Subject: a robot figurine for our made-to-order range

Hello,

We are a two-person studio making desk ornaments, each for one named customer. Engineers and repair people keep asking for a small standing robot that looks put together from the insides of old printers and disc drives, with bright yellow markings. Please design one for us. We expect about 20 a year, built one or two at a time.

It is shipped and shown in our clear case, which is 90 mm high, 85 mm wide and 40 mm deep inside. It must fit with its hands in any position. It should feel like machinery, so at least 90 g, but stay under 150 g for postage.

People will play with it. Something in the body should click round under a finger. The hands must turn, stay where they are put, and survive 5,000 changes of pose. The feet have wheels that turn by hand, yet it must not roll off or fall over on an 8 degree slope, whichever way it faces. A finger may push it with up to 10 N, at worst straight down on the front edge of the body, and nothing may bend. There must be nothing to charge or plug in. It lives indoors and is handled with bare hands, so it shouldn't rust.

Customers want some genuine salvage in it, of a kind we can find alike for every figure. They also pay for our work, so at least half of the weight must be made to drawing, not bought or salvaged ready-made.

Materials and outside work should stay below 200 euros a figure, with no costly tooling. We have the usual small workshop for metal, plastics and electronics, and local firms for casting, moulding, sheet metal, gears, heat treatment, plating and circuit boards.

Regards,
the studio

The designer's answer:

**A belly that clicks**

The belly decides weight, width and feel, so I start there. A flat stepper motor looks right, has real weight, and clicks by magnetism with no supply. A bought one of 42 mm weighs about 100 g. In a figure of 120 g that makes over 80% bought, and the limit is half. A plain turned steel disc of 42 x 20 mm would weigh 217 g and wouldn't click. So I build the stepper to drawing. At 50 mm across, its 95 g or so would grow by (50/42)² to 135 g, and the figure to about 160 g. I stay at 42 mm.

The stator has four soft steel yokes, each with twelve claws. At 80 yokes a year a stamping die can't be paid for within 200 euros a figure, so they are laser-cut from 0.8 mm sheet and the claws folded singly. Folded claws scatter, so I leave a wide air gap: (23.4 - 22) / 2 = 0.7 mm. That costs some torque, which only has to please a finger. I expect a detent of about 5 mN m, still to be tested. At the rim of the 6.2 mm pinion on the shaft's rear end that is 5 / 3.1 = 1.6 N.

The rotor is a bought 24-pole ferrite ring on an aluminium sleeve and a 2.93 mm ground stainless shaft. It runs in two flanged bronze bushes with PTFE washers. I allow 0.6 mm of end play, so nothing needs shimming. The coils have 480 turns each on turned nylon bobbins. They are never energised, but their copper shows through the can's window.

Two drawn cups would be the usual housing, but they need dies. I turn the can from steel tube instead. Three unevenly spaced tenons centre it on the flange, one way round only, and are laser-welded. At the front a counterbore leaves a shoulder and a thin rim. The rim is rolled in over the front yoke and clamps it on steel, so the rolling load doesn't pass through the nylon.

The flange is 1 mm steel sheet, laser-cut, and its two ears are the arms. Separate arms would only add joints.

**Legs from real scrap**

Genuine salvage has to be alike twenty times over. Armatures from one type of small brushed motor are: three poles, a 15 x 10 mm core and a shaft of 2 x 45 mm. Two of them, commutator down, make the legs.

Welding the shafts at the hips would put the heat within 10 mm of old enamelled windings. I lash each shaft with six turns of tinned iron wire through two slots in a 1.5 mm hip plate, and soft-solder it. A close wire coil between core and plate sets the leg's length while this is done. Two M3 screws hold the plate on standoffs clinched in the flange, so the legs are soldered away from the motor.

**Standing on heels and wheels**

The belly hangs ahead of the legs, so two shaft tips alone can't carry it. I use the tips as heels and set a pair of wheels ahead of each, about 19 mm on the left and 7.5 mm on the right. With a backward lean of 1.3 degrees, the centre of mass lies about 42 mm up and 8 mm ahead of the heels, with about as much again to the front line of support. That gives atan(8/42), nearly 11 degrees both ways, and more than 15 sideways.

The right pair stands across the left, so the figure can't simply roll away. The wheels are moulded rubber, stretched over the axle's 3 mm heads into 2 mm necks. The gap between them is 1.0 mm and the wire eye in it is 1.2 mm thick, so they also drag.

Each ankle is 1.2 mm spring steel wire, bent soft and then hardened. Its coil butts on the commutator, which fixes the foot's height.

**Hands that outlast bending**

Soft wire arms, bent at each change of pose, would be the cheapest, but copper fatigues long before 5,000 bends. Here nothing bends. A 0.8 mm copper wire turns in a rubber tube of 0.6 mm bore, pressed into a 3 mm hole in the ear. A hand weighs about 0.4 g, with its centre some 5 mm out, so its weight asks for only 0.02 mN m. I expect friction of about 1.4 mN m. In front, the wire is coiled round four finger wires and soldered. Behind, it is curled into a ring wider than the hole.

**Head and markings**

The head imitates a disc drive's lens carrier. It is printed in resin, because its slots and coil groove would need a complicated mould. A saddle seats it on the can, a lip reaches behind the flange, and glue holds it. A bought lens is the eye. The leads of an unlit LED behind it are spread to 34 mm as ears.

The yellow is 0.15 mm polyester tape, laser-cut on its liner. PVC tape is the obvious choice, but it can't go in a laser. Nine stripes climb the rim at 36 degree spacing, three sectors mark the white terminal board, and six patches cover the leg poles.

Coil ends run to four terminal pins and by the board's tracks, not yet modelled, to a four-pin header. Nothing connects to it.

**Building and mending**

The can is welded to the flange and coated first. Then come the standoffs and rear bush, the yokes and bobbins in epoxy, the terminal block and the rolled rim. The rotor goes in, and its pinion is pressed on while the shaft's front end can still be backed. The front bearing holder, board and header close the motor for good. Head, arm tapes and hands follow. The legs are soldered on their plate with heels and eyes level on a flat surface, lacquered, then screwed on. Wheels and the remaining tape come last. Legs and wheels can be replaced later. The rotor can't be reached without breaking glue.

**Check against the brief**

- Case: met. The figure is about 81 mm high, 35 mm deep, and 75 mm wide with both hands straight out.
- Weight: met, at an estimated 120 g.
- Made to drawing: met. Coils 19, armatures about 19, magnet 8 and bushes 2 g are bought or salvaged, which leaves about 60%. The armatures are the genuine salvage, but a source of 40 alike a year has still to be found.
- Slope of 8 degrees: met by calculation for tipping, with nearly 3 degrees in hand. That it doesn't roll or slide is to be tested.
- Push of 10 N: missed when the figure stands free, to be tested when it is steadied. At its top, the front edge overhangs the line of support by about 4 mm, so unsteadied the figure tips at 1.2 N x 8 / 4, about 2 N, and sooner if pressed further right. Before release both pairs of wheels must stand further forward and wider, so that the whole front edge stays over the support even when the ankles spring under the finger, and a free-standing sample must be pressed there. The longer ankles may need thicker wire, and that and the fit in the case have to be worked out. If it is steadied, some three quarters of the 11 N total falls on the left wheels: 8.4 N x 19 mm / 0.17 mm³ = 940 MPa in the ankle wire, and about a third more if pressed further left. Only wire hardened to yield above 1,250 MPa takes that, and its drawing must say so. The whole moment of 10 N x 23 mm on one leg would mean 230 / 0.79 = 290 MPa in its 2 mm shaft, whose steel I can't choose, so its yield point must be measured. In the hip plate it puts 25 N on each 2 mm rail, or 25 x 1.8 / 0.75 = 60 MPa.
- Click, turning of the wheels, holding of the hands and 5,000 poses: to be tested.
- No supply: met.
- Rust: missed under the heels, to be tested elsewhere. Made steel is stainless, phosphated, blackened or tinned, but the salvaged shafts and cores come bare. Fingers would rust them, so they get a clear lacquer after soldering, before wheels and tape go on. It will wear off under the heels, so these need plastic caps, which the model lacks, and before release it must be tried on a pair that is handled daily. Phosphated and blackened parts must be waxed or lacquered too, as neither coating alone holds off sweat.
- Cost: not costed. Materials and outside work, with the mould's share, have to be priced against the 200 euros. Folded yokes, turned can, printed plastics and laser-cut tape serve it. The wheels' simple two-plate mould is the only mould.

The model still lacks the wider stance due before release: its wheels stand where they are described above.

Three smaller faults stay open. The steel heels can mark a lacquered desk until they are capped. A wheel pulls off at an estimated 10 N; its axle needs larger heads, and the wire a wider eye to pass them. The raised right hand brushes the small tape cuff above its wrist, which must be made lower.

design.py (build123d, millimetres) builds the pieces and their assembly, and ends with product, the parts list, where each made piece names the folder of its shop programs. Its other words: bodies: what moves as one, the first standing still; joins: how the copies of a body hold; joints: a tree, each at 0 in the pose drawn; holds_by: the pair that keeps a setting, or hand, or load; cables: drawn only; order: each copy with the way it comes from, and how far; show: about six seconds of the product at work; yearly: how many are made in a year; spec: the ratings, loads, sizes and flows of such a product; drives: what moves each axis. Part 1 of 2:

FILE: design.py
"""Yellow scrap robot figurine: a printer stepper for a belly, two motor armatures for legs, a lens carrier for a head.

The motor's frame has its origin on the flange's front face, x to the right, y to the head and z along the rotor to the white disc.
"""
from math import acos, atan, cos, degrees, hypot, pi, radians, sin, sqrt, tan

from build123d import *


# ---- Stock
SHEET = 0.8  # the motor's yokes
TAPE = 0.15  # yellow insulating tape; polyester, as a laser can't cut PVC
TAPE_FOLD_R = 0.3  # inside radius where tape goes round an edge
TIE_WIRE = 0.8  # soft iron
ANKLE_WIRE = 1.2  # spring steel
FINGER_WIRE, WRIST_WIRE = 0.6, 0.8  # copper
BOND = 0.03  # glue or solder line, and the slack of a wire wound on a shaft
PLAY = 0.1  # a side, between machined pieces
LOOSE = 0.3  # across a fit that is printed, laser-cut or bent
TIGHT = 0.03  # ground shaft in a reamed bore
LEAD_IN = 0.3  # chamfer of shaft ends and bores

# ---- Stance
LEAN = 1.3  # backward, which brings the motor midway between heels and wheels
HEEL_DROP = 47.6  # rotor axis to the floor, on which the tips of the leg shafts stand as heels

# ---- Can
CAN_D = 42
CAN_WALL = 0.8
CAN_BORE = CAN_D - 2 * CAN_WALL
RIM_H = 0.5  # above the front yoke
RIM_W = 0.9  # the rim is rolled in over the front yoke
RIM_WALL = 0.4  # left by a counterbore, on whose steel shoulder the rim clamps the front yoke
RIM_BORE = CAN_D - 2 * RIM_WALL
TENON_W, TENON_L, TENON_ANGLES = 5, 0.8, (45, 150, 300)  # centre the can in the flange, one way round only
WINDOW_W = 14  # opening for the terminal block
WINDOW_Z = 4.6
HEADER_ANGLE = -36  # where window, terminal block and header point

# ---- Flange, whose two ears are the arms
FLANGE_T = 1  # under the tape
EAR_ROOT = (14, 15.5)
EAR_ARMPIT = (8, -19.4)
RIGHT_EAR = [EAR_ROOT, (21, 10.2), (29.5, 0), (32, 0), (32, -10.5), EAR_ARMPIT]
LEFT_EAR = [(-EAR_ROOT[0], EAR_ROOT[1]), (-22.5, 11.3), (-29, 1), (-29, -7), (-28, -12), (-EAR_ARMPIT[0], EAR_ARMPIT[1])]
EAR_CORNER_R = 1  # under the tape
WRIST_HOLE = 3
STANDOFF_THREAD, STANDOFF_D, STANDOFF_L = 3, 4.2, 4  # self-clinching standoffs M3 x 4, flush with the front face
STANDOFF_PITCH, STANDOFFS_AT = 10, (4, -10)  # midway between the hips
STANDOFFS = [(STANDOFFS_AT[0] + s * STANDOFF_PITCH / 2, STANDOFFS_AT[1]) for s in (1, -1)]

# ---- Stator: two phases of 2 x 12 claws, 48 steps a turn
CLAWS = 12
CLAW_BORE = 23.4  # an air gap of 0.7 takes up the play of laser-cut yokes and the scatter of folded claws
CLAW_ROOT_W, CLAW_TIP_W, CLAW_H = 3.2, 1.4, 7
CLAW_BEND_R = 0.5
CLAW_ROOT = CLAW_BORE / 2 + SHEET + CLAW_BEND_R  # where the bend begins
STEP_ANGLE = 90 / CLAWS
INNER_CLAW_ANGLE = STEP_ANGLE / 2  # back to back, the inner yokes stand one step apart
OUTER_CLAW_ANGLE = 2 * STEP_ANGLE - INNER_CLAW_ANGLE
YOKE_D, FRONT_YOKE_D = CAN_BORE - 2 * PLAY, RIM_BORE - 2 * PLAY
YOKE_HOLE = 27  # relief between the claws
KEY_X = 17.5  # floor of the notch that the terminal block keys into
NOTCH_W, NOTCH_R = 2.4, 19.3
NOTCH_ANGLES = [s * angle for angle in (54, 90, 126, 162) for s in (1, -1)]  # round the front yoke's edge, on both sides of the window
YOKE_GAP, STACK_BOND = 8, 0.08  # a glue line on each cheek takes up the stack's scatter
BOBBIN_H = YOKE_GAP - 2 * STACK_BOND
BOBBIN_D, BOBBIN_WALL = 34.8, 0.8
BOBBIN_BORE = 2 * CLAW_ROOT  # the claws' bends centre it
COIL_D, COIL_RIDGES = 34.4, 10
PHASE_WIRE, PHASE_TURNS = 0.17, 480
PHASE_VOLTS, PHASE_OHMS = 12, 36
PHASE_H = YOKE_GAP + 2 * SHEET
STACK_H = 2 * PHASE_H
CAN_L = STACK_H + RIM_H

# ---- Rotor and bearings
BUSH_BORE, BUSH_D, BUSH_L, BUSH_COLLAR_D, BUSH_COLLAR_T, BUSH_CHAMFER = 3, 6, 4, 9, 1.5, 0.2  # flanged sintered bushes 3 x 6 x 4, pressed in up to their collars
WASHER_BORE, WASHER_D, WASHER_T = 3.2, 7, 0.5
HUB_BORE = 2.9  # sleeve and pinion
SHAFT_D = HUB_BORE + TIGHT
SHAFT_L, SHAFT_OUT = 28.5, 8
MAGNET_D, MAGNET_BORE, MAGNET_L = 22, 18, 13
SLEEVE_D = MAGNET_BORE - 2 * PLAY
SLEEVE_COLLAR_D, SLEEVE_COLLAR_T = 19.5, 0.5
SLEEVE_HOLES, SLEEVE_HOLE_D, SLEEVE_HOLE_R = 6, 4, 5.8  # lighten the rotor
SPIGOT_D, SPIGOT_H = CLAW_BORE - LOOSE, 2  # centres the bearing holder in the claws
END_PLAY = 0.6  # between the thrust washers, so that nothing needs setting
SLEEVE_Z = BUSH_COLLAR_T + WASHER_T + END_PLAY / 2
SLEEVE_L = STACK_H - SPIGOT_H - 2 * SLEEVE_Z
PINION_TEETH, PINION_MODULE, PINION_SHIFT, PINION_W, PRESSURE_ANGLE = 13, 0.4, 0.3, 5, 20
PINION_D = PINION_MODULE * (PINION_TEETH + 2 + 2 * PINION_SHIFT)

# ---- Terminals, white disc and header; x points out through the window
TERMINAL_D, TERMINAL_L, TERMINAL_Z, TERMINAL_X, TERMINAL_PITCH = 0.6, 16, 5.8, 18.7, 3
TERMINAL_HOLE = TERMINAL_D + LOOSE
BLOCK_X0, BLOCK_X1, BLOCK_W = KEY_X + LOOSE / 2, 20.2, WINDOW_W - LOOSE
BLOCK_RAIL, BLOCK_BAR = 1.2, 2.4
RAIL_FOOT_X, RAIL_FOOT_Z = 18.8, 0.2  # below the window the rails run on inside the can, into the rear yoke
LUG_X = 23.6
LUGS = [(-BLOCK_W / 2, -3.3), (-0.3, 1.2), (4.3, 5.8)]  # across the window, from and to
DISC_D = 29
HOLDER_T = 1
HOLDER_TAB_W = 11.8
HOLDER_LUG_R, HOLDER_LUG_ANGLES, HOLDER_LUG_LIFT = 15.3, (36, 56), 0.2
HOLDER_SEAT = BUSH_D - 0.05  # reamed; nylon needs more interference than the flange's H7 seat
TAIL_POCKET_D, TAIL_POCKET_DEPTH = 2.6, 1.4  # under the header's solder tails
PEG_R, PEG_ANGLES, PEG_HOLE, PEG_H = 11.8, (-45, 45, 167), 2.3, 0.6  # the pegs end below the disc's face, as three dimples
BOARD_T, BOARD_HOLE, BOARD_TAB_W, BOARD_TAB_X = 1, 4.5, 15.4, 20.3
BOARD_Z = STACK_H + HOLDER_T
FACE_Z = BOARD_Z + BOARD_T
PINS, PIN_PITCH, PIN_SIDE = 4, 3.5, 1
PIN_ROOT_X, PIN_TIP_X, PIN_Z, PIN_BEND_R = 10, 24.3, 2, 1.5
PIN_TAIL, PIN_HOLE = 1.5, 1.7
HEADER_X0, HEADER_W, HEADER_H = 15, 13.8, 3.5
SOLDER_POCKET_D, SOLDER_POCKET_DEPTH = 1.8, 0.8  # over the terminal pins
TERMINAL_YS = [(k - (PINS - 1) / 2) * TERMINAL_PITCH for k in range(PINS)]
PIN_YS = [(k - (PINS - 1) / 2) * PIN_PITCH for k in range(PINS)]

# ---- Legs: three-pole armatures of small brushed motors; heights are from the shaft's lower tip
LEG_SHAFT_D, LEG_SHAFT_L = 2, 45  # its upper end lies behind the flange
POLES = 3
CORE_D = 15 - 2 * TAPE
CORE_Z = 15
LAMINATIONS, LAMINATION_T, SEAM_W = 20, 0.5, 0.06
CORE_H = LAMINATIONS * LAMINATION_T
CORE_HUB_D, STEM_W, SHOE_T = 4.8, 2, 1.1
SLOT_W = 3
WINDING_X0, WINDING_X1, WINDING_T, WINDING_OVERHANG, WINDING_RIDGES = 2.3, 5.1, 2, 2.2, 4
COMMUTATOR_Z, BARREL_D = 7.7, 3.05  # the segments lie on the barrel
COLLAR_Z, COLLAR_D, COLLAR_T, NECK_D = 11.7, 7, 1.2, 3.6
SEGMENT_T, SEGMENT_R, SEGMENT_ARC, SEGMENT_L = 0.3, 1.1, 62, 3.2
SEGMENT_X = BARREL_D / 2
TANG_W, TANG_X, TANG_BEND_R = 0.6, 4.6, 0.3
TANG_RISE = COLLAR_Z - COMMUTATOR_Z - TANG_BEND_R - SEGMENT_T
TANG_REACH = TANG_X - SEGMENT_X - SEGMENT_T - TANG_BEND_R
RING_BORE, RING_D, RING_T, RING_Z = 3.75, 5.6, 0.5, 10
HEEL_X = {"right": 13.5, "left": -16.2}
LEG_SPLAY = {"right": -4, "left": -12}  # the left foot is set out to the side
POLE_ANGLE = {"right": -3, "left": 29}

# ---- Hips: each leg shaft is lashed and soldered to a web of the hip plate, which is screwed to the flange's standoffs
WIRE_TAIL = 0.8
THIGH_R, THIGH_TURNS, THIGH_PITCH = (LEG_SHAFT_D + TIE_WIRE) / 2 + BOND, 9, 0.85  # a close coil between core and hip plate sets the leg's length
HIP_Z = CORE_Z + CORE_H + THIGH_TURNS * THIGH_PITCH + TIE_WIRE  # the plate's lower edge
HIP_T, HIP_RAIL, HIP_NOTCH_D = 1.5, 2, 9
HIP_HOLE, SCREW_L, SCREW_HEAD_D, SCREW_HEAD_H, SCREW_RIM_H, SCREW_KEY = 3.4, 5, 5.7, 1.65, 0.25, 2  # ISO 7380 M3 x 5
WEB_W, TIE_SLOT_W = 2, 1.8
TIE_TURNS, TIE_PITCH = 6, 1
TIE_SLOT_L = TIE_TURNS * TIE_PITCH + TIE_WIRE + LOOSE
TIE_Z = HIP_Z + HIP_RAIL + TIE_SLOT_L / 2
TIE_BORE = LEG_SHAFT_D + HIP_T + (WEB_W / 2) ** 2 / (LEG_SHAFT_D + HIP_T)  # round the shaft and the web's far corners
TIE_R = (TIE_BORE + TIE_WIRE) / 2 + BOND
LEG_BACK = STANDOFF_L - LEG_SHAFT_D / 2  # the shafts lie between flange and hip plate

# ---- Feet
WHEEL_D, WHEEL_W, WHEEL_RECESS_D, WHEEL_RECESS_DEPTH, WHEEL_RECESS_R, WHEEL_DRAFT = 12.4, 5, 4, 2, 1.2, 5
AXLE_D, AXLE_NECK_D, AXLE_HEAD_T, AXLE_CHAMFER = 3, 2, 0.8, 0.3  # each wheel is stretched over a head and sits in a neck
WHEEL_BORE = AXLE_NECK_D - 0.3  # the rubber grips the neck
WHEEL_SQUEEZE = 0.1  # the heads hold each wheel against the eye, so that it turns by hand but not down a slope
WHEEL_GAP = ANKLE_WIRE - 2 * WHEEL_SQUEEZE
AXLE_NECK_L = WHEEL_W - WHEEL_RECESS_DEPTH
AXLE_L = WHEEL_GAP + 2 * (AXLE_NECK_L + AXLE_HEAD_T)
EYE_R, EYE_ARC, EYE_PITCH = (AXLE_D + LOOSE + ANKLE_WIRE) / 2, 290, 0.05
ANKLE_R = (LEG_SHAFT_D + ANKLE_WIRE) / 2 + BOND
ANKLE_TURNS = 2  # they rise from the arm to the commutator's end, which takes the load and sets the foot's height
ANKLE_ARM = {"right": 8, "left": 13}  # forward from the heel, far enough to stand on a slope of 10 degrees
ANKLE_BEND = {"right": 90, "left": 11}  # one pair of wheels stands across the other
ANKLE_BEND_R, ANKLE_FORK = 2, 6  # then in between the wheels
FOOT_ANGLE = {"right": -72, "left": -79}
ANKLE_HAND = {"right": 1, "left": -1}

# ---- Head; its origin is the middle of the lens on the front face
HEAD_X, HEAD_Y, HEAD_Z, HEAD_TILT = 5.5, 26.2, 2, -4
HEAD_W, HEAD_TOP, HEAD_BOTTOM, HEAD_DEPTH = 13, 5.5, -6, 6
EYE_SLOT_X0, EYE_SLOT_X1, EYE_TOP, EYE_BOTTOM = 2.9, 4.3, 2.3, -3.5
MOUTH_H = 0.6  # the slit under the lens
CREST_H, CREST_PEAK, CREST_BACK = 0.8, 0.6, 4
NAPE_X0, NAPE_X1, NAPE_DROP, NAPE_T = -6, 1, 5, 3  # lip glued to the flange's back
LENS_D, LENS_RIM_T, LENS_CLEAR_D, LENS_SAG = 4.2, 0.8, 3.6, 0.7
FOCUS_W, FOCUS_H, FOCUS_T, FOCUS_Z, FOCUS_L = 12.6, 10, 0.5, -2.6, 1.8  # focus coil round the carrier's waist
TRACKING_L, TRACKING_W, TRACKING_T, TRACKING_BAND, TRACKING_Y, TRACKING_Z = 4.6, 2.4, 0.5, 0.8, -0.6, -4.3  # tracking coils on its sides
COIL_PIN_D, COIL_PIN_L, COIL_PIN_DEPTH, COIL_PIN_X = 0.6, 3.5, 2, 5.3  # the coils' solder pins on its back
COIL_PIN_TOP, COIL_PIN_BOTTOM = 3.8, -4.2
COIL_PINS = [(s * COIL_PIN_X, y) for s in (1, -1) for y in (COIL_PIN_TOP, COIL_PIN_BOTTOM)]
LED_D, LED_RIM_D, LED_RIM_T, LED_H, LED_LEAD, LED_PITCH = 3, 3.8, 1, 5.2, 0.5, 2.54  # 3 mm (T-1) lamp
EAR_SPAN, EAR_BACK, EAR_BEND_R, EAR_TILT = 34, 3, 0.7, -3

# ---- Hands; the origin is the flange's hole, and the fingers point to -y
WRIST_AT = {"right": (23, -6), "left": (-25.4, -9.6)}
HAND_ANGLE = {"right": 35, "left": -29}
WRIST_RANGE = {"right": [-45, 125], "left": [-141, 61]}  # each way until a finger meets the can
WAVE_IN, WAVE_OUT = 30, 70
WRIST_BUSH_D, WRIST_BUSH_BORE, WRIST_BUSH_L = WRIST_HOLE + 0.3, WRIST_WIRE - 0.2, 2.2  # rubber tube; the wrist wire turns stiffly in it
WRIST_BUSH_Z = -(FLANGE_T + WRIST_BUSH_L) / 2
WRIST_TURNS, WRIST_PITCH, WRIST_BEND_R = 2, 1, 0.8
WRIST_R = (FINGER_WIRE * (1 + sqrt(2)) + WRIST_WIRE) / 2 + BOND  # centre line of the coil round four finger wires
WRIST_CRANK = degrees(acos(WRIST_BEND_R / (WRIST_BEND_R + WRIST_R)))  # brings the coil over the stem
WRIST_Z = WRIST_BUSH_Z + WRIST_BUSH_L + (WRIST_BEND_R + WRIST_R) * sin(radians(WRIST_CRANK))
WRIST_RING_R = WRIST_BEND_R * (1 + sqrt(2))  # the stem is curled behind the flange into a ring that is wider than the hole
FINGER_TOP, FINGER_ROOT, FINGER_BEND_R = 0.5, 3, 0.9
FINGERS = {"inner": (30, 1.2, 8), "outer": (55, 1.8, 18)}  # angle out of the wrist, bare length, angle of the finger
FINGER_CUP = 35  # the inner two are turned forward
FINGER_D, FINGER_L = 1.8, 8
FINGER_BORE = FINGER_WIRE + 0.04

# ---- Tape
STRIPE_PLACES, STRIPE_W = 10, 5.5  # the header's strip takes the first place
STRIPE_KNEE, STRIPE_END, STRIPE_RISE, STRIPE_BEND_R = 17.4, 20.7, 13, 2  # each climbs onto the rim
SECTORS, SECTOR_ARC = 3, 74
HEADER_SECTOR_R, SECTOR_CUT_X, SECTOR_CUT_W = 16, 9.2, 12  # one sector is longer, and cut round the header's pins
HEADER_TAPE_L, HEADER_TAPE_W = 13.5, 4.4
POLE_TAPE_ARC = 94
ARM_TAPE_BOTTOM = -14
ARM_FLAP = 4  # folded round the ear's tip onto its back
SHOULDER_PATCH = [EAR_ROOT, (22, 11.7), (19, 7)]
ARM_TAPE_CORNER = (23.2, 10.2)  # stands out past the right ear, under the shoulder patch
CUFF_AT, CUFF_W, CUFF_FOOT, CUFF_SLOPE, CUFF_FLANK, CUFF_FOLD_R, CUFF_R = (21, -3.5), 1.4, 0.6, 40, 0.3, 0.5, 1.6  # a small arch over the right wrist
CUFF_MOVES = [CUFF_FOOT, (CUFF_SLOPE, CUFF_FOLD_R), CUFF_FLANK, (-2 * CUFF_SLOPE, CUFF_R), CUFF_FLANK, (CUFF_SLOPE, CUFF_FOLD_R), CUFF_FOOT]
FACE_W = HEAD_W - 2 * TAPE_FOLD_R
BROW_OVERHANG = 2  # stands out past the head on the right
CHEEK_W, CHEEK_H, CHIN_H = FACE_W / 2 - EYE_SLOT_X1, EYE_TOP - EYE_BOTTOM, 2.1
CREST_MOVES = [CREST_BACK + CREST_PEAK - TAPE_FOLD_R, (90, TAPE_FOLD_R), CREST_H - TAPE_FOLD_R]
TAPE_GAP = 0.1  # tape to can, holes and edges

UP = (Align.CENTER, Align.CENTER, Align.MIN)
DOWN = (Align.CENTER, Align.CENTER, Align.MAX)
FROM_X = (Align.MIN, Align.CENTER)
SIDES = ("right", "left")
ARM_TAPES = {"right": [*RIGHT_EAR[:2], ARM_TAPE_CORNER, *RIGHT_EAR[2:]][::-1], "left": LEFT_EAR}
EAR_TIPS = {"right": RIGHT_EAR[3:5], "left": LEFT_EAR[2:4]}


# ---------------------------------------------------------------- places

TORSO = Pos(0, 0, HEEL_DROP * cos(radians(LEAN)) + LEG_BACK * sin(radians(LEAN))) * Rot(90 - LEAN, 0, 0)
MOTOR = TORSO * Rot(0, 0, HEADER_ANGLE)
FLIP = Rot(180, 0, 0)
HEAD_ON_CAN = Pos(HEAD_X, HEAD_Y, HEAD_Z) * Rot(0, 0, HEAD_TILT)
HEAD = TORSO * HEAD_ON_CAN
HEEL_RISE = {side: (LEG_SHAFT_D / 2 - LEAD_IN) * sin(radians(hypot(LEAN, LEG_SPLAY[side]))) for side in SIDES}  # a slanted tip stands on its edge
HIPS = {side: Pos(HEEL_X[side], HEEL_RISE[side] - HEEL_DROP, -LEG_BACK) * Rot(0, 0, LEG_SPLAY[side]) * Rot(-90, 0, 0) for side in SIDES}
LEGS = {side: TORSO * HIPS[side] for side in SIDES}
CORES = {side: LEGS[side] * Rot(0, 0, POLE_ANGLE[side]) for side in SIDES}
FEET = {side: LEGS[side] * Rot(0, 0, FOOT_ANGLE[side]) for side in SIDES}
HANDS = {side: TORSO * Pos(*WRIST_AT[side]) * Rot(0, 0, HAND_ANGLE[side]) for side in SIDES}


def point(place, x=0, y=0, z=0):
    return (place * Pos(x, y, z)).position


def way(place, x=0, y=0, z=0):
    return point(place, x, y, z) - place.position


def polar(r, angle):
    return r * cos(radians(angle)), r * sin(radians(angle))


def fork_end(side):
    """Where the ankle wire's eye would begin if its arm left the leg shaft at the tip."""
    hand = ANKLE_HAND[side]
    bend_centre = Pos(ANKLE_ARM[side], hand * (ANKLE_BEND_R - ANKLE_R))
    return FEET[side] * bend_centre * Rot(0, 0, hand * ANKLE_BEND[side]) * Pos(ANKLE_FORK, -hand * ANKLE_BEND_R)


def ankle_layout(side):
    """Height of the arm on the leg shaft, and the twist of its eye, that set the axle level with both wheels on the floor."""
    fork = fork_end(side)
    twist = -degrees(atan(way(fork, y=1).Z / way(fork, z=1).Z))
    eye = point(fork * Rot(twist, 0, 0), z=EYE_R)
    return (WHEEL_D / 2 - eye.Z) / way(fork, z=1).Z, twist


def axle_place(side):
    height, twist = ankle_layout(side)
    return fork_end(side) * Pos(0, 0, height) * Rot(twist, 0, 0) * Pos(0, 0, EYE_R) * Rot(90, 0, 0)


AXLES = {side: axle_place(side) for side in SIDES}


# ---------------------------------------------------------------- wire and strip

def wire_path(start, heading, toward, moves):
    """Centre line of a wire from its moves: ("FEED", length), ("TURN", angle), ("BEND", angle, radius) or, for a coil, ("BEND", angle, radius, pitch)."""
    at, ahead, side = Vector(start), Vector(heading), Vector(toward)
    with BuildLine() as path:
        for word, amount, *bend in moves:
            if word == "FEED":
                Line(at, at + ahead * amount)
                at += ahead * amount
            elif word == "TURN":
                side = side.rotate(Axis((0, 0, 0), ahead), amount)
            else:
                radius, pitch = (*bend, 0)[:2]
                pivot = Axis((0, 0, 0), ahead.cross(side))
                count = round(amount / 30) if pitch else 2
                angles = [amount * k / count for k in range(count + 1)]
                points = [at + (side - side.rotate(pivot, a)) * radius + pivot.direction * pitch * a / 360 for a in angles]
                if pitch:
                    Spline(*points, tangents=(ahead, ahead.rotate(pivot, amount)), tangent_scalars=(1, 1))
                else:
                    ThreePointArc(*points)
                at, ahead, side = points[-1], ahead.rotate(pivot, amount), side.rotate(pivot, amount)
    return path.wire()


def bent_wire(size, start, heading, toward, moves, square=False):
    path = wire_path(start, heading, toward, moves)
    with BuildPart() as wire:
        with BuildSketch(Plane(start, x_dir=toward, z_dir=heading)):
            if square:
                Rectangle(size, size)
            else:
                Circle(size / 2)
        sweep(path=path)
    return wire.part


def strip_section(thickness, start, angle, moves):
    """Edge view of bent sheet. The moves follow its middle: a length, or (angle to the left, inside radius)."""
    at, ahead = Vector(start), Vector(polar(1, angle))
    with BuildSketch() as section:
        for move in moves:
            left = ahead.rotate(Axis.Z, 90)
            edges = [at + left * thickness / 2, at - left * thickness / 2]
            with BuildLine():
                if isinstance(move, tuple):
                    turn, radius = move
                    centre = at + left * (radius + thickness / 2) * (1 if turn > 0 else -1)
                    arcs = [ThreePointArc(*(centre + (p - centre).rotate(Axis.Z, turn * k / 2) for k in range(3))) for p in edges]
                    Line(*edges)
                    Line(arcs[0] @ 1, arcs[1] @ 1)
                    at, ahead = centre + (at - centre).rotate(Axis.Z, turn), ahead.rotate(Axis.Z, turn)
                else:
                    Polyline(*edges, edges[1] + ahead * move, edges[0] + ahead * move, close=True)
                    at += ahead * move
            make_face()
    return section.sketch


def leg_coil(radius, y, z, turns, pitch):
    """Iron wire wound up a leg, about an axis that lies y behind the shaft's; both ends lie at the back."""
    moves = [("FEED", WIRE_TAIL), ("BEND", 360 * turns, radius, pitch), ("FEED", WIRE_TAIL)]
    return TIE_WIRE, (WIRE_TAIL, y + radius, z), (-1, 0, 0), (0, -1, 0), moves


def thigh_wire():
    return leg_coil(THIGH_R, 0, CORE_Z + CORE_H + TIE_WIRE / 2, THIGH_TURNS, THIGH_PITCH)


def tie_wire():
    return leg_coil(TIE_R, (TIE_BORE - LEG_SHAFT_D) / 2, TIE_Z - TIE_TURNS * TIE_PITCH / 2, TIE_TURNS, TIE_PITCH)


def ankle_wire(side):
    hand, (height, twist), top = ANKLE_HAND[side], ankle_layout(side), COMMUTATOR_Z - ANKLE_WIRE / 2
    moves = [("FEED", WIRE_TAIL), ("BEND", 360 * ANKLE_TURNS, ANKLE_R, hand * (height - top) / ANKLE_TURNS), ("FEED", ANKLE_ARM[side]),
             ("BEND", ANKLE_BEND[side], ANKLE_BEND_R), ("FEED", ANKLE_FORK), ("TURN", hand * 90 + twist), ("BEND", EYE_ARC, EYE_R, EYE_PITCH)]
    return ANKLE_WIRE, (-WIRE_TAIL, -hand * ANKLE_R, top), (1, 0, 0), (0, hand, 0), moves


def wrist_wire(curled=True):
    """From the ring behind the flange, through the bush, to the coil round the fingers. Until it is fitted, the ring is straight."""
    curl = [("BEND", 270, WRIST_RING_R), ("BEND", 135, WRIST_BEND_R), ("TURN", -90), ("BEND", 90, WRIST_BEND_R)]
    coil = [("BEND", WRIST_CRANK, WRIST_BEND_R), ("TURN", 180), ("BEND", 360 * WRIST_TURNS, WRIST_R, WRIST_PITCH)]
    if curled:
        return WRIST_WIRE, (*polar(WRIST_RING_R, -45), WRIST_BUSH_Z - WRIST_BEND_R), (*polar(1, -135), 0), (*polar(1, 135), 0), [*curl, ("FEED", WRIST_BUSH_L), *coil]
    tail = sum(radians(move[1]) * move[2] for move in curl if move[0] == "BEND")
    return WRIST_WIRE, (0, 0, WRIST_BUSH_Z - tail), (0, 0, 1), (1, 0, 0), [("FEED", tail + WRIST_BUSH_L), *coil]


def finger_wire(kind):
    out, bare, fan = FINGERS[kind]
    moves = [("FEED", FINGER_ROOT), ("BEND", out, FINGER_BEND_R), ("FEED", bare), ("TURN", 180), ("BEND", out - fan, FINGER_BEND_R), ("FEED", FINGER_L)]
    return FINGER_WIRE, (0, FINGER_TOP, 0), (0, -1, 0), (1, 0, 0), moves


def header_pin_wire():
    moves = [("FEED", PIN_TAIL + PIN_Z - PIN_BEND_R), ("BEND", 90, PIN_BEND_R), ("FEED", PIN_TIP_X - PIN_ROOT_X - PIN_BEND_R)]
    return PIN_SIDE, (0, 0, -PIN_TAIL), (0, 0, 1), (1, 0, 0), moves


def finger_place(side, kind, across):
    """The inner two fingers lie in front of the outer two in the wrist."""
    row, cup = (1, FINGER_CUP) if kind == "inner" else (-1, 0)
    return HANDS[side] * Pos(across * FINGER_WIRE / 2, 0, WRIST_Z + row * FINGER_WIRE / 2) * Rot(0, across * (90 - cup) - 90, 0)


def fingertip(kind):
    path = wire_path(*finger_wire(kind)[1:])
    return Plane(path @ 1, x_dir=(0, 0, 1), z_dir=-(path % 1)).location


FINGER_PLACES = [(side, kind, finger_place(side, kind, across)) for side in SIDES for kind in FINGERS for across in (1, -1)]


# ---------------------------------------------------------------- belly: the stepper motor

def tenons(play=0):
    """Section through the can's tenons or, with play, through their slots in the flange."""
    with BuildSketch() as section:
        with Locations(*[Rot(0, 0, angle) for angle in TENON_ANGLES]):
            Rectangle(CAN_D, TENON_W + 2 * play, align=FROM_X)
        Circle(CAN_D / 2 + play, mode=Mode.INTERSECT)
        Circle(CAN_BORE / 2 - play, mode=Mode.SUBTRACT)
    return section.sketch


def flange_outline(bore=BUSH_D):
    slots = Rot(0, 0, HEADER_ANGLE) * tenons(PLAY)
    with BuildSketch() as outline:
        Circle(CAN_D / 2)
        Polygon(*RIGHT_EAR[::-1], align=None)
        Polygon(*LEFT_EAR, align=None)
        fillet([v for v in outline.vertices() if Vector(v).length > CAN_D / 2 + EAR_CORNER_R], EAR_CORNER_R)
        add(slots, mode=Mode.SUBTRACT)
        Circle(bore / 2, mode=Mode.SUBTRACT)
        with Locations(*WRIST_AT.values()):
            Circle(WRIST_HOLE / 2, mode=Mode.SUBTRACT)
    return outline.sketch


def make_flange():
    with BuildPart() as flange:
        extrude(flange_outline(), amount=FLANGE_T, dir=(0, 0, -1))
        with Locations(*STANDOFFS):
            Hole(STANDOFF_D / 2)
    return flange.part


def make_standoff():
    return ring(STANDOFF_D, STANDOFF_THREAD, STANDOFF_L)


def make_can(length=CAN_L, rolled=True):
    with BuildPart() as can:
        Cylinder(CAN_D / 2, length, align=UP)
        with Locations((0, 0, length)):
            CounterBoreHole(CAN_BORE / 2, RIM_BORE / 2, length - STACK_H + SHEET)
        if rolled:
            with BuildSketch(Plane.XY.offset(STACK_H)):
                Circle(CAN_D / 2)
                Circle(CAN_D / 2 - RIM_W, mode=Mode.SUBTRACT)
            extrude(amount=RIM_H)
        extrude(tenons(), amount=TENON_L, dir=(0, 0, -1))
        with BuildSketch(Plane.XY.offset(WINDOW_Z)):
            Rectangle(CAN_D, WINDOW_W, align=FROM_X)
        extrude(amount=length, mode=Mode.SUBTRACT)
    return can.part


def yoke_ring(diameter, notches=()):
    with BuildSketch() as ring:
        Circle(diameter / 2)
        Circle(YOKE_HOLE / 2, mode=Mode.SUBTRACT)
        with Locations((KEY_X, 0)):
            Rectangle(CAN_D, WINDOW_W, align=FROM_X, mode=Mode.SUBTRACT)
        for angle in notches:
            with Locations(Rot(0, 0, angle) * Pos(NOTCH_R, 0)):
                Rectangle(CAN_D, NOTCH_W, align=FROM_X, mode=Mode.SUBTRACT)
    return ring.sketch


def claw():
    section = strip_section(SHEET, (YOKE_HOLE / 2 + SHEET, SHEET / 2), 180, [YOKE_HOLE / 2 + SHEET - CLAW_ROOT, (-90, CLAW_BEND_R), CLAW_H - CLAW_BEND_R])
    half = [(CLAW_ROOT_W / 2, 0), (CLAW_ROOT_W / 2, SHEET + CLAW_BEND_R), (CLAW_TIP_W / 2, SHEET + CLAW_H)]
    with BuildPart() as tooth:
        extrude(Plane.XZ * section, amount=CLAW_ROOT_W / 2, both=True)
        with BuildSketch(Plane.YZ):
            Polygon(*half, *[(-y, z) for y, z in half[::-1]], align=None)
        extrude(amount=CAN_D, mode=Mode.INTERSECT)
    return tooth.part


def yoke(outline, first_claw):
    tooth = claw()
    with BuildPart() as plate:
        extrude(outline, amount=SHEET, dir=(0, 0, 1))
        with PolarLocations(0, CLAWS, first_claw):
            add(tooth)
    return plate.part


def make_rear_yoke():
    return yoke(yoke_ring(YOKE_D), OUTER_CLAW_ANGLE)


def make_inner_yoke():
    return yoke(yoke_ring(YOKE_D), INNER_CLAW_ANGLE)


def make_front_yoke():
    return yoke(yoke_ring(FRONT_YOKE_D, NOTCH_ANGLES), OUTER_CLAW_ANGLE)


def make_bobbin():
    with BuildPart() as bobbin:
        Cylinder(BOBBIN_D / 2, BOBBIN_H, align=UP)
        Hole(BOBBIN_BORE / 2)
        with BuildSketch(Plane.XY.offset(BOBBIN_WALL)):
            Circle(BOBBIN_D)
            Circle(BOBBIN_BORE / 2 + BOBBIN_WALL, mode=Mode.SUBTRACT)
        extrude(amount=BOBBIN_H - 2 * BOBBIN_WALL, mode=Mode.SUBTRACT)
    return bobbin.part


def ridged_section(inside, outside, start, end, ridges):
    """Section through a winding, whose top layer shows as ridges."""
    pitch = (end - start) / ridges
    foot = outside - pitch / 4
    with BuildSketch() as section:
        with BuildLine():
            Polyline((foot, start), (inside, start), (inside, end), (foot, end))
            for k in range(ridges):
                ThreePointArc((foot, start + k * pitch), (outside, start + (k + 0.5) * pitch), (foot, start + (k + 1) * pitch))
        make_face()
    return section.sketch


def make_phase_coil():
    section = ridged_section(BOBBIN_BORE / 2 + BOBBIN_WALL, COIL_D / 2, BOBBIN_WALL, BOBBIN_H - BOBBIN_WALL, COIL_RIDGES)
    with BuildPart() as coil:
        revolve(Plane.XZ * section, Axis.Z)
    return coil.part


def make_bush():
    with BuildPart() as bush:
        with Locations((0, 0, BUSH_COLLAR_T)):
            Cylinder(BUSH_D / 2, BUSH_L, align=DOWN)
        Cylinder(BUSH_COLLAR_D / 2, BUSH_COLLAR_T, align=UP)
        Hole(BUSH_BORE / 2)
        rims = bush.edges().filter_by(GeomType.CIRCLE).group_by(Axis.Z)
        chamfer(rims[0] + rims[-1], BUSH_CHAMFER)
    return bush.part


def ring(outside, bore, height):
    with BuildPart() as piece:
        Cylinder(outside / 2, height, align=UP)
        Hole(bore / 2)
    return piece.part


def pin(diameter, length):
    with BuildPart() as piece:
        Cylinder(diameter / 2, length, align=UP)
        chamfer(piece.edges().filter_by(GeomType.CIRCLE), LEAD_IN)
    return piece.part


def make_thrust_washer():
    return ring(WASHER_D, WASHER_BORE, WASHER_T)


def make_ring_magnet():
    with BuildPart() as magnet:
        Cylinder(MAGNET_D / 2, MAGNET_L, align=UP)
        Hole(MAGNET_BORE / 2)
        chamfer(magnet.edges().filter_by(GeomType.CIRCLE), LEAD_IN)
    return magnet.part


def make_rotor_shaft():
    return pin(SHAFT_D, SHAFT_L)


def make_rotor_sleeve():
    with BuildPart() as sleeve:
        Cylinder(SLEEVE_D / 2, SLEEVE_L, align=UP)
        chamfer(sleeve.edges().sort_by(Axis.Z)[-1], LEAD_IN)
        Cylinder(SLEEVE_COLLAR_D / 2, SLEEVE_COLLAR_T, align=UP)
        with Locations((0, 0, SLEEVE_L)):
            CounterSinkHole(HUB_BORE / 2, HUB_BORE / 2 + LEAD_IN, counter_sink_angle=90)
        with PolarLocations(SLEEVE_HOLE_R, SLEEVE_HOLES):
            Hole(SLEEVE_HOLE_D / 2)
    return sleeve.part


def make_pinion():
    pitch_r, pressure = PINION_MODULE * PINION_TEETH / 2, radians(PRESSURE_ANGLE)
    base_r, tip_r, root_r = pitch_r * cos(pressure), PINION_D / 2, PINION_D / 2 - 2.25 * PINION_MODULE
    half_at_base = (pi / 2 + 2 * PINION_SHIFT * tan(pressure)) / PINION_TEETH + tan(pressure) - pressure
    radii = [base_r + (tip_r - base_r) * k / 4 for k in range(5)]
    flank = [polar(r, degrees(half_at_base - tan(acos(base_r / r)) + acos(base_r / r))) for r in radii]
    root = polar(root_r - PLAY, degrees(half_at_base))
    with BuildSketch() as tooth:
        with BuildLine():
            Polyline(flank[0], root, (root[0], 0), (tip_r, 0))
            RadiusArc((tip_r, 0), flank[-1], -tip_r)
            Spline(*flank)
        make_face()
        mirror(about=Plane.XZ)
    with BuildPart() as pinion:
        with BuildSketch():
            Circle(root_r)
            with PolarLocations(0, PINION_TEETH):
                add(tooth.sketch)
        extrude(amount=PINION_W)
        with Locations((0, 0, PINION_W)):
            CounterSinkHole(HUB_BORE / 2, HUB_BORE / 2 + LEAD_IN, counter_sink_angle=90)
    return pinion.part


def make_terminal_block():
    """Two rails key all four yokes to the can's window; the bar between them carries the pins and the wire-guide lugs."""
    with BuildPart() as block:
        for z, outside in ((RAIL_FOOT_Z, RAIL_FOOT_X), (WINDOW_Z, BLOCK_X1)):
            with BuildSketch(Plane.XY.offset(z)):
                with Locations(*[(BLOCK_X0, s * (BLOCK_W - BLOCK_RAIL) / 2) for s in (1, -1)]):
                    Rectangle(outside - BLOCK_X0, BLOCK_RAIL, align=FROM_X)
            extrude(amount=STACK_H - z)
        with BuildSketch(Plane.XY.offset(PHASE_H)):
            with Locations((BLOCK_X0, 0)):
                Rectangle(BLOCK_X1 - BLOCK_X0, BLOCK_W, align=FROM_X)
            for y0, y1 in LUGS:
                with Locations((BLOCK_X0, (y0 + y1) / 2)):
                    Rectangle(LUG_X - BLOCK_X0, y1 - y0, align=FROM_X)
        extrude(amount=BLOCK_BAR / 2, both=True)
        with Locations(*[(TERMINAL_X, y) for y in TERMINAL_YS]):
            Hole(TERMINAL_HOLE / 2)
    return block.part


def make_terminal_pin():
    with BuildPart() as terminal:
        Cylinder(TERMINAL_D / 2, TERMINAL_L, align=UP)
    return terminal.part


def sector_outline(radius, start, end):
    with BuildSketch() as sector:
        with BuildLine():
            CenterArc((0, 0), radius, start, end - start)
            Polyline(polar(radius, end), (0, 0), polar(radius, start))
        make_face()
    return sector.sketch


def make_bearing_holder(seat=HOLDER_SEAT):
    lug = sector_outline(HOLDER_LUG_R, *HOLDER_LUG_ANGLES)
    with BuildPart() as holder:
        with BuildSketch():
            Circle(DISC_D / 2)
            Rectangle(BOARD_TAB_X, HOLDER_TAB_W, align=FROM_X)
        extrude(amount=HOLDER_T)
        extrude(Pos(0, 0, HOLDER_LUG_LIFT) * lug, amount=HOLDER_T - HOLDER_LUG_LIFT, dir=(0, 0, 1))
        Cylinder(SPIGOT_D / 2, SPIGOT_H, align=DOWN)
        chamfer(holder.edges().sort_by(Axis.Z)[0], LEAD_IN)
        with Locations(*[(*polar(PEG_R, a), HOLDER_T) for a in PEG_ANGLES]):
            Cylinder((PEG_HOLE - LOOSE) / 2, PEG_H, align=UP)
        Hole(seat / 2)
        with Locations(*[(TERMINAL_X, y) for y in TERMINAL_YS]):
            Hole(TERMINAL_HOLE / 2 + PLAY)
        with Locations(*[(PIN_ROOT_X, y, HOLDER_T) for y in PIN_YS]):
            Cylinder(TAIL_POCKET_D / 2, TAIL_POCKET_DEPTH, align=DOWN, mode=Mode.SUBTRACT)
    return holder.part


def make_terminal_board():
    with BuildPart() as board:
        with BuildSketch():
            Circle(DISC_D / 2)
            Rectangle(BOARD_TAB_X, BOARD_TAB_W, align=FROM_X)
        extrude(amount=BOARD_T)
        Hole(BOARD_HOLE / 2)
        with Locations(*[polar(PEG_R, a) for a in PEG_ANGLES]):
            Hole(PEG_HOLE / 2)
        with Locations(*[(TERMINAL_X, y) for y in TERMINAL_YS]):
            Hole(TERMINAL_HOLE / 2)
        with Locations(*[(PIN_ROOT_X, y) for y in PIN_YS]):
            Hole(PIN_HOLE / 2)
    return board.part


def make_header_housing():
    with BuildPart() as housing:
        with BuildSketch():
            with Locations((HEADER_X0, 0)):
                Rectangle(BOARD_TAB_X - HEADER_X0, HEADER_W, align=FROM_X)
        extrude(amount=HEADER_H)
        with BuildSketch(Plane.YZ):
            with Locations(*[(y, PIN_Z) for y in PIN_YS]):
                Rectangle(PIN_SIDE + LOOSE, PIN_SIDE + LOOSE)
        extrude(amount=BOARD_TAB_X, mode=Mode.SUBTRACT)
        with Locations(*[(TERMINAL_X, y) for y in TERMINAL_YS]):
            Cylinder(SOLDER_POCKET_D / 2, SOLDER_POCKET_DEPTH, align=UP, mode=Mode.SUBTRACT)
    return housing.part


def make_header_pin():
    return bent_wire(*header_pin_wire(), square=True)


# ---------------------------------------------------------------- legs: the parts of a salvaged armature, which comes assembled

def make_leg_shaft():
    return pin(LEG_SHAFT_D, LEG_SHAFT_L)


def make_armature_core():
    with BuildPart() as core:
        with BuildSketch():
            Circle(CORE_D / 2)
            Circle(CORE_D / 2 - SHOE_T, mode=Mode.SUBTRACT)
            with PolarLocations(0, POLES, 180 / POLES):
                Rectangle(CORE_D, SLOT_W, align=FROM_X, mode=Mode.SUBTRACT)
            with PolarLocations(0, POLES):
                Rectangle((CORE_D - SHOE_T) / 2, STEM_W, align=FROM_X)
            Circle(CORE_HUB_D / 2)
        extrude(amount=CORE_H)
        Hole(LEG_SHAFT_D / 2)
        with BuildSketch(*[Plane.XY.offset(k * LAMINATION_T) for k in range(1, LAMINATIONS)]):  # seams between the laminations
            Circle(CORE_D)
            Circle(CORE_D / 2 - SHOE_T / 2, mode=Mode.SUBTRACT)
        extrude(amount=SEAM_W / 2, both=True, mode=Mode.SUBTRACT)
    return core.part


def make_leg_winding():
    """Wound round a pole's stem, which lies along x; z = 0 is the middle of the core."""
    section = ridged_section(0, STEM_W / 2 + WINDING_T, WINDING_X0, WINDING_X1, WINDING_RIDGES)
    straight = CORE_H / 2 + WINDING_OVERHANG - STEM_W / 2 - WINDING_T
    with BuildPart() as winding:
        crown = Plane((0, 0, straight), x_dir=(0, 1, 0), z_dir=(0, 0, -1)) * section
        revolve(crown, Axis((0, 0, straight), (1, 0, 0)), 180)
        extrude(crown, amount=straight, dir=(0, 0, -1))
        extrude(crown.mirror(Plane.XZ), amount=straight, dir=(0, 0, -1))
        mirror(about=Plane.XY)
        Box(CORE_D, STEM_W, CORE_H, mode=Mode.SUBTRACT)
    return winding.part


def make_commutator_hub():
    with BuildPart() as hub:
        with Locations((0, 0, COMMUTATOR_Z)):
            Cylinder(BARREL_D / 2, COLLAR_Z - COMMUTATOR_Z, align=UP)
        with Locations((0, 0, COLLAR_Z)):
            Cylinder(COLLAR_D / 2, COLLAR_T, align=UP)
            Cylinder(NECK_D / 2, CORE_Z - COLLAR_Z, align=UP)
            Hole(LEG_SHAFT_D / 2)
    return hub.part


def make_commutator_segment():
    """A copper shell with a tang bent out under the hub's collar; z = 0 is its lower end."""
    middle = SEGMENT_X + SEGMENT_T / 2
    shell = strip_section(SEGMENT_T, (middle, 0), 90, [TANG_W / 2, (SEGMENT_ARC, SEGMENT_R)])
    tang = strip_section(SEGMENT_T, (middle, 0), 90, [TANG_RISE, (-90, TANG_BEND_R), TANG_REACH])
    with BuildPart() as segment:
        extrude(shell, amount=SEGMENT_L, dir=(0, 0, 1))
        mirror(about=Plane.XZ)
        extrude(Plane.XZ * tang, amount=TANG_W / 2, both=True)
    return segment.part


def make_commutator_ring():
    return ring(RING_D, RING_BORE, RING_T)


# ---------------------------------------------------------------- hips and feet

def on_leg(side, x, z):
    """A point beside a leg shaft, as seen on the flange."""
    spot = point(HIPS[side], x, 0, z)
    return spot.X, spot.Y


def hip_outline():
    """A strap that ends square to each leg, with a notch under the pinion."""
    half, top = WEB_W / 2 + TIE_SLOT_W + HIP_RAIL, 2 * TIE_Z - HIP_Z
    lower, upper = ([on_leg(side, s * half, z) for side in SIDES[::-1] for s in (-1, 1)] for z in (HIP_Z, top))
    with BuildSketch() as outline:
        Polygon(*lower, *upper[::-1], align=None)
        fillet(outline.vertices(), HIP_RAIL)
        Circle(HIP_NOTCH_D / 2, mode=Mode.SUBTRACT)
        with Locations(*STANDOFFS):
            Circle(HIP_HOLE / 2, mode=Mode.SUBTRACT)
        for side in SIDES:
            with Locations(*[on_leg(side, s * (WEB_W + TIE_SLOT_W) / 2, TIE_Z) for s in (1, -1)]):
                RectangleRounded(TIE_SLOT_W, TIE_SLOT_L, LOOSE, rotation=LEG_SPLAY[side], mode=Mode.SUBTRACT)
    return outline.sketch


def make_hip_plate():
    with BuildPart() as plate:
        extrude(hip_outline(), amount=HIP_T, dir=(0, 0, 1))
    return plate.part


def make_hip_screw():
    with BuildPart() as screw:
        with BuildSketch(Plane.XZ):
            with BuildLine():
                Polyline((SCREW_KEY * 0.6, SCREW_HEAD_H), (0, SCREW_HEAD_H), (0, -SCREW_L), (STANDOFF_THREAD / 2 - LEAD_IN, -SCREW_L), (STANDOFF_THREAD / 2, LEAD_IN - SCREW_L),
                         (STANDOFF_THREAD / 2, 0), (SCREW_HEAD_D / 2, 0), (SCREW_HEAD_D / 2, SCREW_RIM_H))
                RadiusArc((SCREW_HEAD_D / 2, SCREW_RIM_H), (SCREW_KEY * 0.6, SCREW_HEAD_H), -SCREW_HEAD_D / 2)
            make_face()
        revolve(axis=Axis.Z)
        with BuildSketch(Plane.XY.offset(SCREW_HEAD_H)):
            RegularPolygon(SCREW_KEY / 2, 6, major_radius=False)
        extrude(amount=-SCREW_KEY / 2, mode=Mode.SUBTRACT)
    return screw.part


def make_thigh_coil():
    return bent_wire(*thigh_wire())


def make_leg_tie():
    return bent_wire(*tie_wire())


def make_right_ankle_wire():
    return bent_wire(*ankle_wire("right"))


def make_left_ankle_wire():
    return bent_wire(*ankle_wire("left"))


def make_axle():
    with BuildPart() as axle:
        Cylinder(AXLE_D / 2, AXLE_L, align=UP)
        chamfer(axle.edges().filter_by(GeomType.CIRCLE), AXLE_CHAMFER)
        with BuildSketch(Plane.XY.offset(AXLE_HEAD_T), Plane.XY.offset(AXLE_L - AXLE_HEAD_T - AXLE_NECK_L)):
            Circle(AXLE_D)
            Circle(AXLE_NECK_D / 2, mode=Mode.SUBTRACT)
        extrude(amount=AXLE_NECK_L, mode=Mode.SUBTRACT)
    return axle.part


def make_wheel():
    crown, floor = (WHEEL_D - WHEEL_W) / 2, WHEEL_W - WHEEL_RECESS_DEPTH
    floor_r = WHEEL_RECESS_D / 2 - WHEEL_RECESS_DEPTH * tan(radians(WHEEL_DRAFT))
    with BuildPart() as wheel:
        with BuildSketch(Plane.XZ) as section:
            with BuildLine():
                ThreePointArc((crown, 0), (WHEEL_D / 2, WHEEL_W / 2), (crown, WHEEL_W))
                Polyline((crown, WHEEL_W), (WHEEL_RECESS_D / 2, WHEEL_W), (floor_r, floor), (WHEEL_BORE / 2, floor), (WHEEL_BORE / 2, 0), (crown, 0))
            make_face()
            fillet(section.vertices().group_by(Axis.Y)[-1].sort_by(Axis.X)[0], WHEEL_RECESS_R)
        revolve(axis=Axis.Z)
    return wheel.part


# ---------------------------------------------------------------- head

def make_lens_carrier():
    nape_z = -(HEAD_Z + FLANGE_T + BOND)
    can_axis = HEAD_ON_CAN.inverse().position
    with BuildPart() as carrier:
        with Locations((0, (HEAD_TOP + HEAD_BOTTOM) / 2, 0)):
            Box(HEAD_W, HEAD_TOP - HEAD_BOTTOM, HEAD_DEPTH, align=DOWN)
        fillet(carrier.edges().filter_by(Axis.Y), TAPE_FOLD_R)
        with Locations((0, HEAD_TOP, CREST_PEAK)):
            Box(2 * EYE_SLOT_X1, CREST_H, CREST_PEAK + CREST_BACK, align=(Align.CENTER, Align.MIN, Align.MAX))
        fillet(carrier.edges().filter_by(Axis.X).group_by(Axis.Y)[-1].sort_by(Axis.Z)[-1], TAPE_FOLD_R)
        with Locations((NAPE_X0, HEAD_BOTTOM, nape_z)):
            Box(NAPE_X1 - NAPE_X0, NAPE_DROP, NAPE_T, align=(Align.MIN, Align.MAX, Align.MAX))
        with Locations((can_axis.X, can_axis.Y, nape_z)):  # saddle on the can
            Cylinder(CAN_D / 2 + BOND, HEAD_DEPTH, align=UP, mode=Mode.SUBTRACT)
        with BuildSketch(Plane.XY.offset(FOCUS_Z)):  # groove for the focus coil, open all round; the crest tape covers it after winding
            Rectangle(2 * HEAD_W, 2 * HEAD_W)
            RectangleRounded(FOCUS_W - 2 * FOCUS_T, FOCUS_H - 2 * FOCUS_T, FOCUS_T, mode=Mode.SUBTRACT)
        extrude(amount=FOCUS_L, mode=Mode.SUBTRACT)
        with BuildSketch():
            with Locations(*[(s * (EYE_SLOT_X0 + EYE_SLOT_X1) / 2, (EYE_TOP + EYE_BOTTOM) / 2) for s in (1, -1)]):
                Rectangle(EYE_SLOT_X1 - EYE_SLOT_X0, EYE_TOP - EYE_BOTTOM)
        extrude(amount=-HEAD_DEPTH, mode=Mode.SUBTRACT)
        with Locations((0, EYE_BOTTOM, 0)):
            Box(2 * EYE_SLOT_X1, MOUTH_H, LENS_RIM_T, align=(Align.CENTER, Align.MIN, Align.MAX), mode=Mode.SUBTRACT)
        CounterBoreHole((LED_D + LOOSE) / 2, (LENS_D + LOOSE) / 2, LENS_RIM_T)
        with Locations(*[(x, y, -HEAD_DEPTH) for x, y in COIL_PINS]):
            Cylinder((COIL_PIN_D + LOOSE) / 2, COIL_PIN_DEPTH, align=UP, mode=Mode.SUBTRACT)
    return carrier.part


def make_lens():
    sphere_r = (LENS_SAG ** 2 + (LENS_CLEAR_D / 2) ** 2) / (2 * LENS_SAG)
    with BuildPart() as lens:
        with BuildSketch(Plane.XZ):
            with BuildLine():
                Polyline((0, LENS_SAG), (0, -LENS_RIM_T), (LENS_D / 2, -LENS_RIM_T), (LENS_D / 2, 0), (LENS_CLEAR_D / 2, 0))
                RadiusArc((LENS_CLEAR_D / 2, 0), (0, LENS_SAG), -sphere_r)
            make_face()
        revolve(axis=Axis.Z)
    return lens.part


def make_led():
    """The lamp with its leads spread as ears; z = 0 is the back of its rim."""
    lead = strip_section(LED_LEAD, (LED_PITCH / 2, 0), -90, [EAR_BACK - EAR_BEND_R, (90, EAR_BEND_R - LED_LEAD / 2), (EAR_SPAN - LED_PITCH) / 2 - EAR_BEND_R])
    with BuildPart() as led:
        extrude(Plane.XZ * lead, amount=LED_LEAD / 2, both=True)
        mirror(about=Plane.YZ)
        Cylinder(LED_RIM_D / 2, LED_RIM_T, align=UP)
        Cylinder(LED_D / 2, LED_H - LED_D / 2, align=UP)
        with Locations((0, 0, LED_H - LED_D / 2)):
            Sphere(LED_D / 2, arc_size1=0, align=UP)
    return led.part


def make_focus_coil():
    with BuildPart() as coil:
        with BuildSketch():
            RectangleRounded(FOCUS_W, FOCUS_H, 2 * FOCUS_T)
            RectangleRounded(FOCUS_W - 2 * FOCUS_T, FOCUS_H - 2 * FOCUS_T, FOCUS_T, mode=Mode.SUBTRACT)
        extrude(amount=FOCUS_L)
    return coil.part

def make_tracking_coil():
    with BuildPart() as coil:
        with BuildSketch():
            SlotOverall(TRACKING_L, TRACKING_W, rotation=90)
            SlotOverall(TRACKING_L - 2 * TRACKING_BAND, TRACKING_W - 2 * TRACKING_BAND, rotation=90, mode=Mode.SUBTRACT)
        extrude(amount=TRACKING_T)
    return coil.part


def make_coil_pin():
    with BuildPart() as coil_pin:
        Cylinder(COIL_PIN_D / 2, COIL_PIN_L, align=DOWN)
    return coil_pin.part


# ---------------------------------------------------------------- hands

def make_wrist_bush():
    return ring(WRIST_BUSH_D, WRIST_BUSH_BORE, WRIST_BUSH_L)


def make_wrist_wire(curled=True):
    return bent_wire(*wrist_wire(curled))


def make_inner_finger_wire():
    return bent_wire(*finger_wire("inner"))


def make_outer_finger_wire():
    return bent_wire(*finger_wire("outer"))


def make_finger_sleeve():
    return ring(FINGER_D, FINGER_BORE, FINGER_L)


# ---------------------------------------------------------------- tape

def flat_tape(outline):
    with BuildPart() as tape:
        extrude(outline, amount=TAPE, dir=(0, 0, 1))
    return tape.part


def stripe_moves():
    knee = STRIPE_BEND_R * tan(radians(STRIPE_RISE / 2))
    return [STRIPE_KNEE - knee, (STRIPE_RISE, STRIPE_BEND_R), (STRIPE_END - STRIPE_KNEE) / cos(radians(STRIPE_RISE)) - knee]


def make_rim_stripe():
    section = strip_section(TAPE, (0, TAPE / 2), 0, stripe_moves())
    with BuildPart() as stripe:
        extrude(Plane.XZ * section, amount=STRIPE_W / 2, both=True)
        Hole(DISC_D / 2 + TAPE_GAP)
    return stripe.part


def face_sector_outline(radius, cut=False):
    sector = sector_outline(radius, -SECTOR_ARC / 2, SECTOR_ARC / 2)
    with BuildSketch() as outline:
        add(sector)
        Circle(BOARD_HOLE / 2 + TAPE_GAP, mode=Mode.SUBTRACT)
        if cut:
            with Locations((SECTOR_CUT_X, 0)):
                Rectangle(DISC_D, SECTOR_CUT_W, align=FROM_X, mode=Mode.SUBTRACT)
    return outline.sketch


def make_face_sector():
    return flat_tape(face_sector_outline(DISC_D / 2 - TAPE_GAP))


def make_header_sector():
    return flat_tape(face_sector_outline(HEADER_SECTOR_R, cut=True))


def strip_tape(length, width):
    with BuildPart() as tape:
        Box(length, width, TAPE, align=UP)
    return tape.part


def make_header_tape():
    return strip_tape(HEADER_TAPE_W, HEADER_TAPE_L)


def make_pole_tape():
    section = strip_section(TAPE, polar((CORE_D + TAPE) / 2, -POLE_TAPE_ARC / 2), 90 - POLE_TAPE_ARC / 2, [(POLE_TAPE_ARC, CORE_D / 2)])
    with BuildPart() as tape:
        extrude(section, amount=CORE_H, dir=(0, 0, 1))
    return tape.part


def arm_tape_outline(side):
    with BuildSketch() as outline:
        Polygon(*ARM_TAPES[side], align=None)
        Circle(CAN_D / 2 + TAPE_GAP, mode=Mode.SUBTRACT)
        with Locations((0, ARM_TAPE_BOTTOM)):
            Rectangle(2 * CAN_D, CAN_D, align=(Align.CENTER, Align.MAX), mode=Mode.SUBTRACT)
        with Locations(WRIST_AT[side]):
            Circle(WRIST_BUSH_D / 2 + TAPE_GAP, mode=Mode.SUBTRACT)
    return outline.sketch


def arm_tape(side):
    (x, y0), (_, y1) = EAR_TIPS[side]
    fold = strip_section(TAPE, (x, TAPE / 2), 0 if x > 0 else 180, [(-180 if x > 0 else 180, FLANGE_T / 2), ARM_FLAP])
    with BuildPart() as tape:
        extrude(arm_tape_outline(side), amount=TAPE, dir=(0, 0, 1))
        extrude(Plane.XZ.offset(-y0) * fold, amount=y0 - y1, dir=(0, -1, 0))
    return tape.part


def make_right_arm_tape():
    return arm_tape("right")


def make_left_arm_tape():
    return arm_tape("left")


def shoulder_tape_outline():
    with BuildSketch() as outline:
        Polygon(*SHOULDER_PATCH[::-1], align=None)
        Circle(CAN_D / 2 + TAPE_GAP, mode=Mode.SUBTRACT)
    return outline.sketch


def make_shoulder_tape():
    return flat_tape(shoulder_tape_outline())


def make_cuff_tape():
    section = strip_section(TAPE, (0, TAPE / 2), 0, CUFF_MOVES)
    with BuildPart() as tape:
        extrude(Plane.XZ * section, amount=CUFF_W / 2, both=True)
    return tape.part


def make_brow_tape():
    return strip_tape(HEAD_W + BROW_OVERHANG, HEAD_TOP - EYE_TOP)


def make_crest_tape():
    section = strip_section(TAPE, (HEAD_TOP + CREST_H + TAPE / 2, -CREST_BACK), 90, CREST_MOVES)
    with BuildPart() as tape:
        extrude(Plane.YZ * section, amount=EYE_SLOT_X1, both=True)
    return tape.part


def make_cheek_tape():
    return strip_tape(CHEEK_W, CHEEK_H)


def make_chin_tape():
    return strip_tape(FACE_W, CHIN_H)


if __name__ == "__main__":
    standoff, inner_yoke, bobbin, phase_coil = make_standoff(), make_inner_yoke(), make_bobbin(), make_phase_coil()
    bush, washer, terminal_pin, header_pin = make_bush(), make_thrust_washer(), make_terminal_pin(), make_header_pin()
    leg_shaft, core, leg_winding = make_leg_shaft(), make_armature_core(), make_leg_winding()
    hub, segment, commutator_ring = make_commutator_hub(), make_commutator_segment(), make_commutator_ring()
    thigh_coil, leg_tie, hip_screw, wrist_bush = make_thigh_coil(), make_leg_tie(), make_hip_screw(), make_wrist_bush()
    axle, wheel, tracking_coil, coil_pin = make_axle(), make_wheel(), make_tracking_coil(), make_coil_pin()
    wrist, inner_finger, outer_finger, finger_sleeve = make_wrist_wire(), make_inner_finger_wire(), make_outer_finger_wire(), make_finger_sleeve()
    stripe, sector, pole_tape, cheek_tape = make_rim_stripe(), make_face_sector(), make_pole_tape(), make_cheek_tape()
    poles = [CORES[side] * Rot(0, 0, 360 / POLES * k) for side in SIDES for k in range(POLES)]
    front_bush = MOTOR * Pos(0, 0, STACK_H - SPIGOT_H) * FLIP
    spools = [MOTOR * Pos(0, 0, SHEET + STACK_BOND + k * PHASE_H) for k in range(2)]
    hip_back = TORSO * Pos(0, 0, -STANDOFF_L - HIP_T)
    assembly = Compound(children=[
        TORSO * make_flange(),  # Flange-1
        MOTOR * make_can(),  # Can-1
        *[TORSO * Pos(*at) * FLIP * standoff for at in STANDOFFS],  # Standoff
        MOTOR * make_rear_yoke(),  # Rear yoke-1
        *[MOTOR * Pos(0, 0, PHASE_H) * turn * inner_yoke for turn in (FLIP, Location())],  # Inner yoke
        MOTOR * Pos(0, 0, STACK_H) * FLIP * make_front_yoke(),  # Front yoke-1
        *[place * bobbin for place in spools],  # Bobbin
        *[place * phase_coil for place in spools],  # Phase coil
        *[place * bush for place in (MOTOR, front_bush)],  # Bush
        *[place * Pos(0, 0, BUSH_COLLAR_T) * washer for place in (MOTOR, front_bush)],  # Thrust washer
        MOTOR * Pos(0, 0, -FLANGE_T - SHAFT_OUT) * make_rotor_shaft(),  # Rotor shaft-1
        MOTOR * Pos(0, 0, SLEEVE_Z) * make_rotor_sleeve(),  # Rotor sleeve-1
        MOTOR * Pos(0, 0, SLEEVE_Z + SLEEVE_COLLAR_T) * make_ring_magnet(),  # Ring magnet-1
        MOTOR * Pos(0, 0, -FLANGE_T - SHAFT_OUT + LEAD_IN) * make_pinion(),  # Pinion-1
        MOTOR * make_terminal_block(),  # Terminal block-1
        *[MOTOR * Pos(TERMINAL_X, y, TERMINAL_Z) * terminal_pin for y in TERMINAL_YS],  # Terminal pin
        MOTOR * Pos(0, 0, STACK_H) * make_bearing_holder(),  # Bearing holder-1
        MOTOR * Pos(0, 0, BOARD_Z) * make_terminal_board(),  # Terminal board-1
        MOTOR * Pos(0, 0, FACE_Z) * make_header_housing(),  # Header housing-1
        *[MOTOR * Pos(PIN_ROOT_X, y, FACE_Z) * header_pin for y in PIN_YS],  # Header pin
        *[LEGS[side] * leg_shaft for side in SIDES],  # Leg shaft
        *[CORES[side] * Pos(0, 0, CORE_Z) * core for side in SIDES],  # Armature core
        *[pole * Pos(0, 0, CORE_Z + CORE_H / 2) * leg_winding for pole in poles],  # Leg winding
        *[CORES[side] * hub for side in SIDES],  # Commutator hub
        *[pole * Rot(0, 0, 180 / POLES) * Pos(0, 0, COMMUTATOR_Z) * segment for pole in poles],  # Commutator segment
        *[CORES[side] * Pos(0, 0, RING_Z) * commutator_ring for side in SIDES],  # Commutator ring
        hip_back * make_hip_plate(),  # Hip plate-1
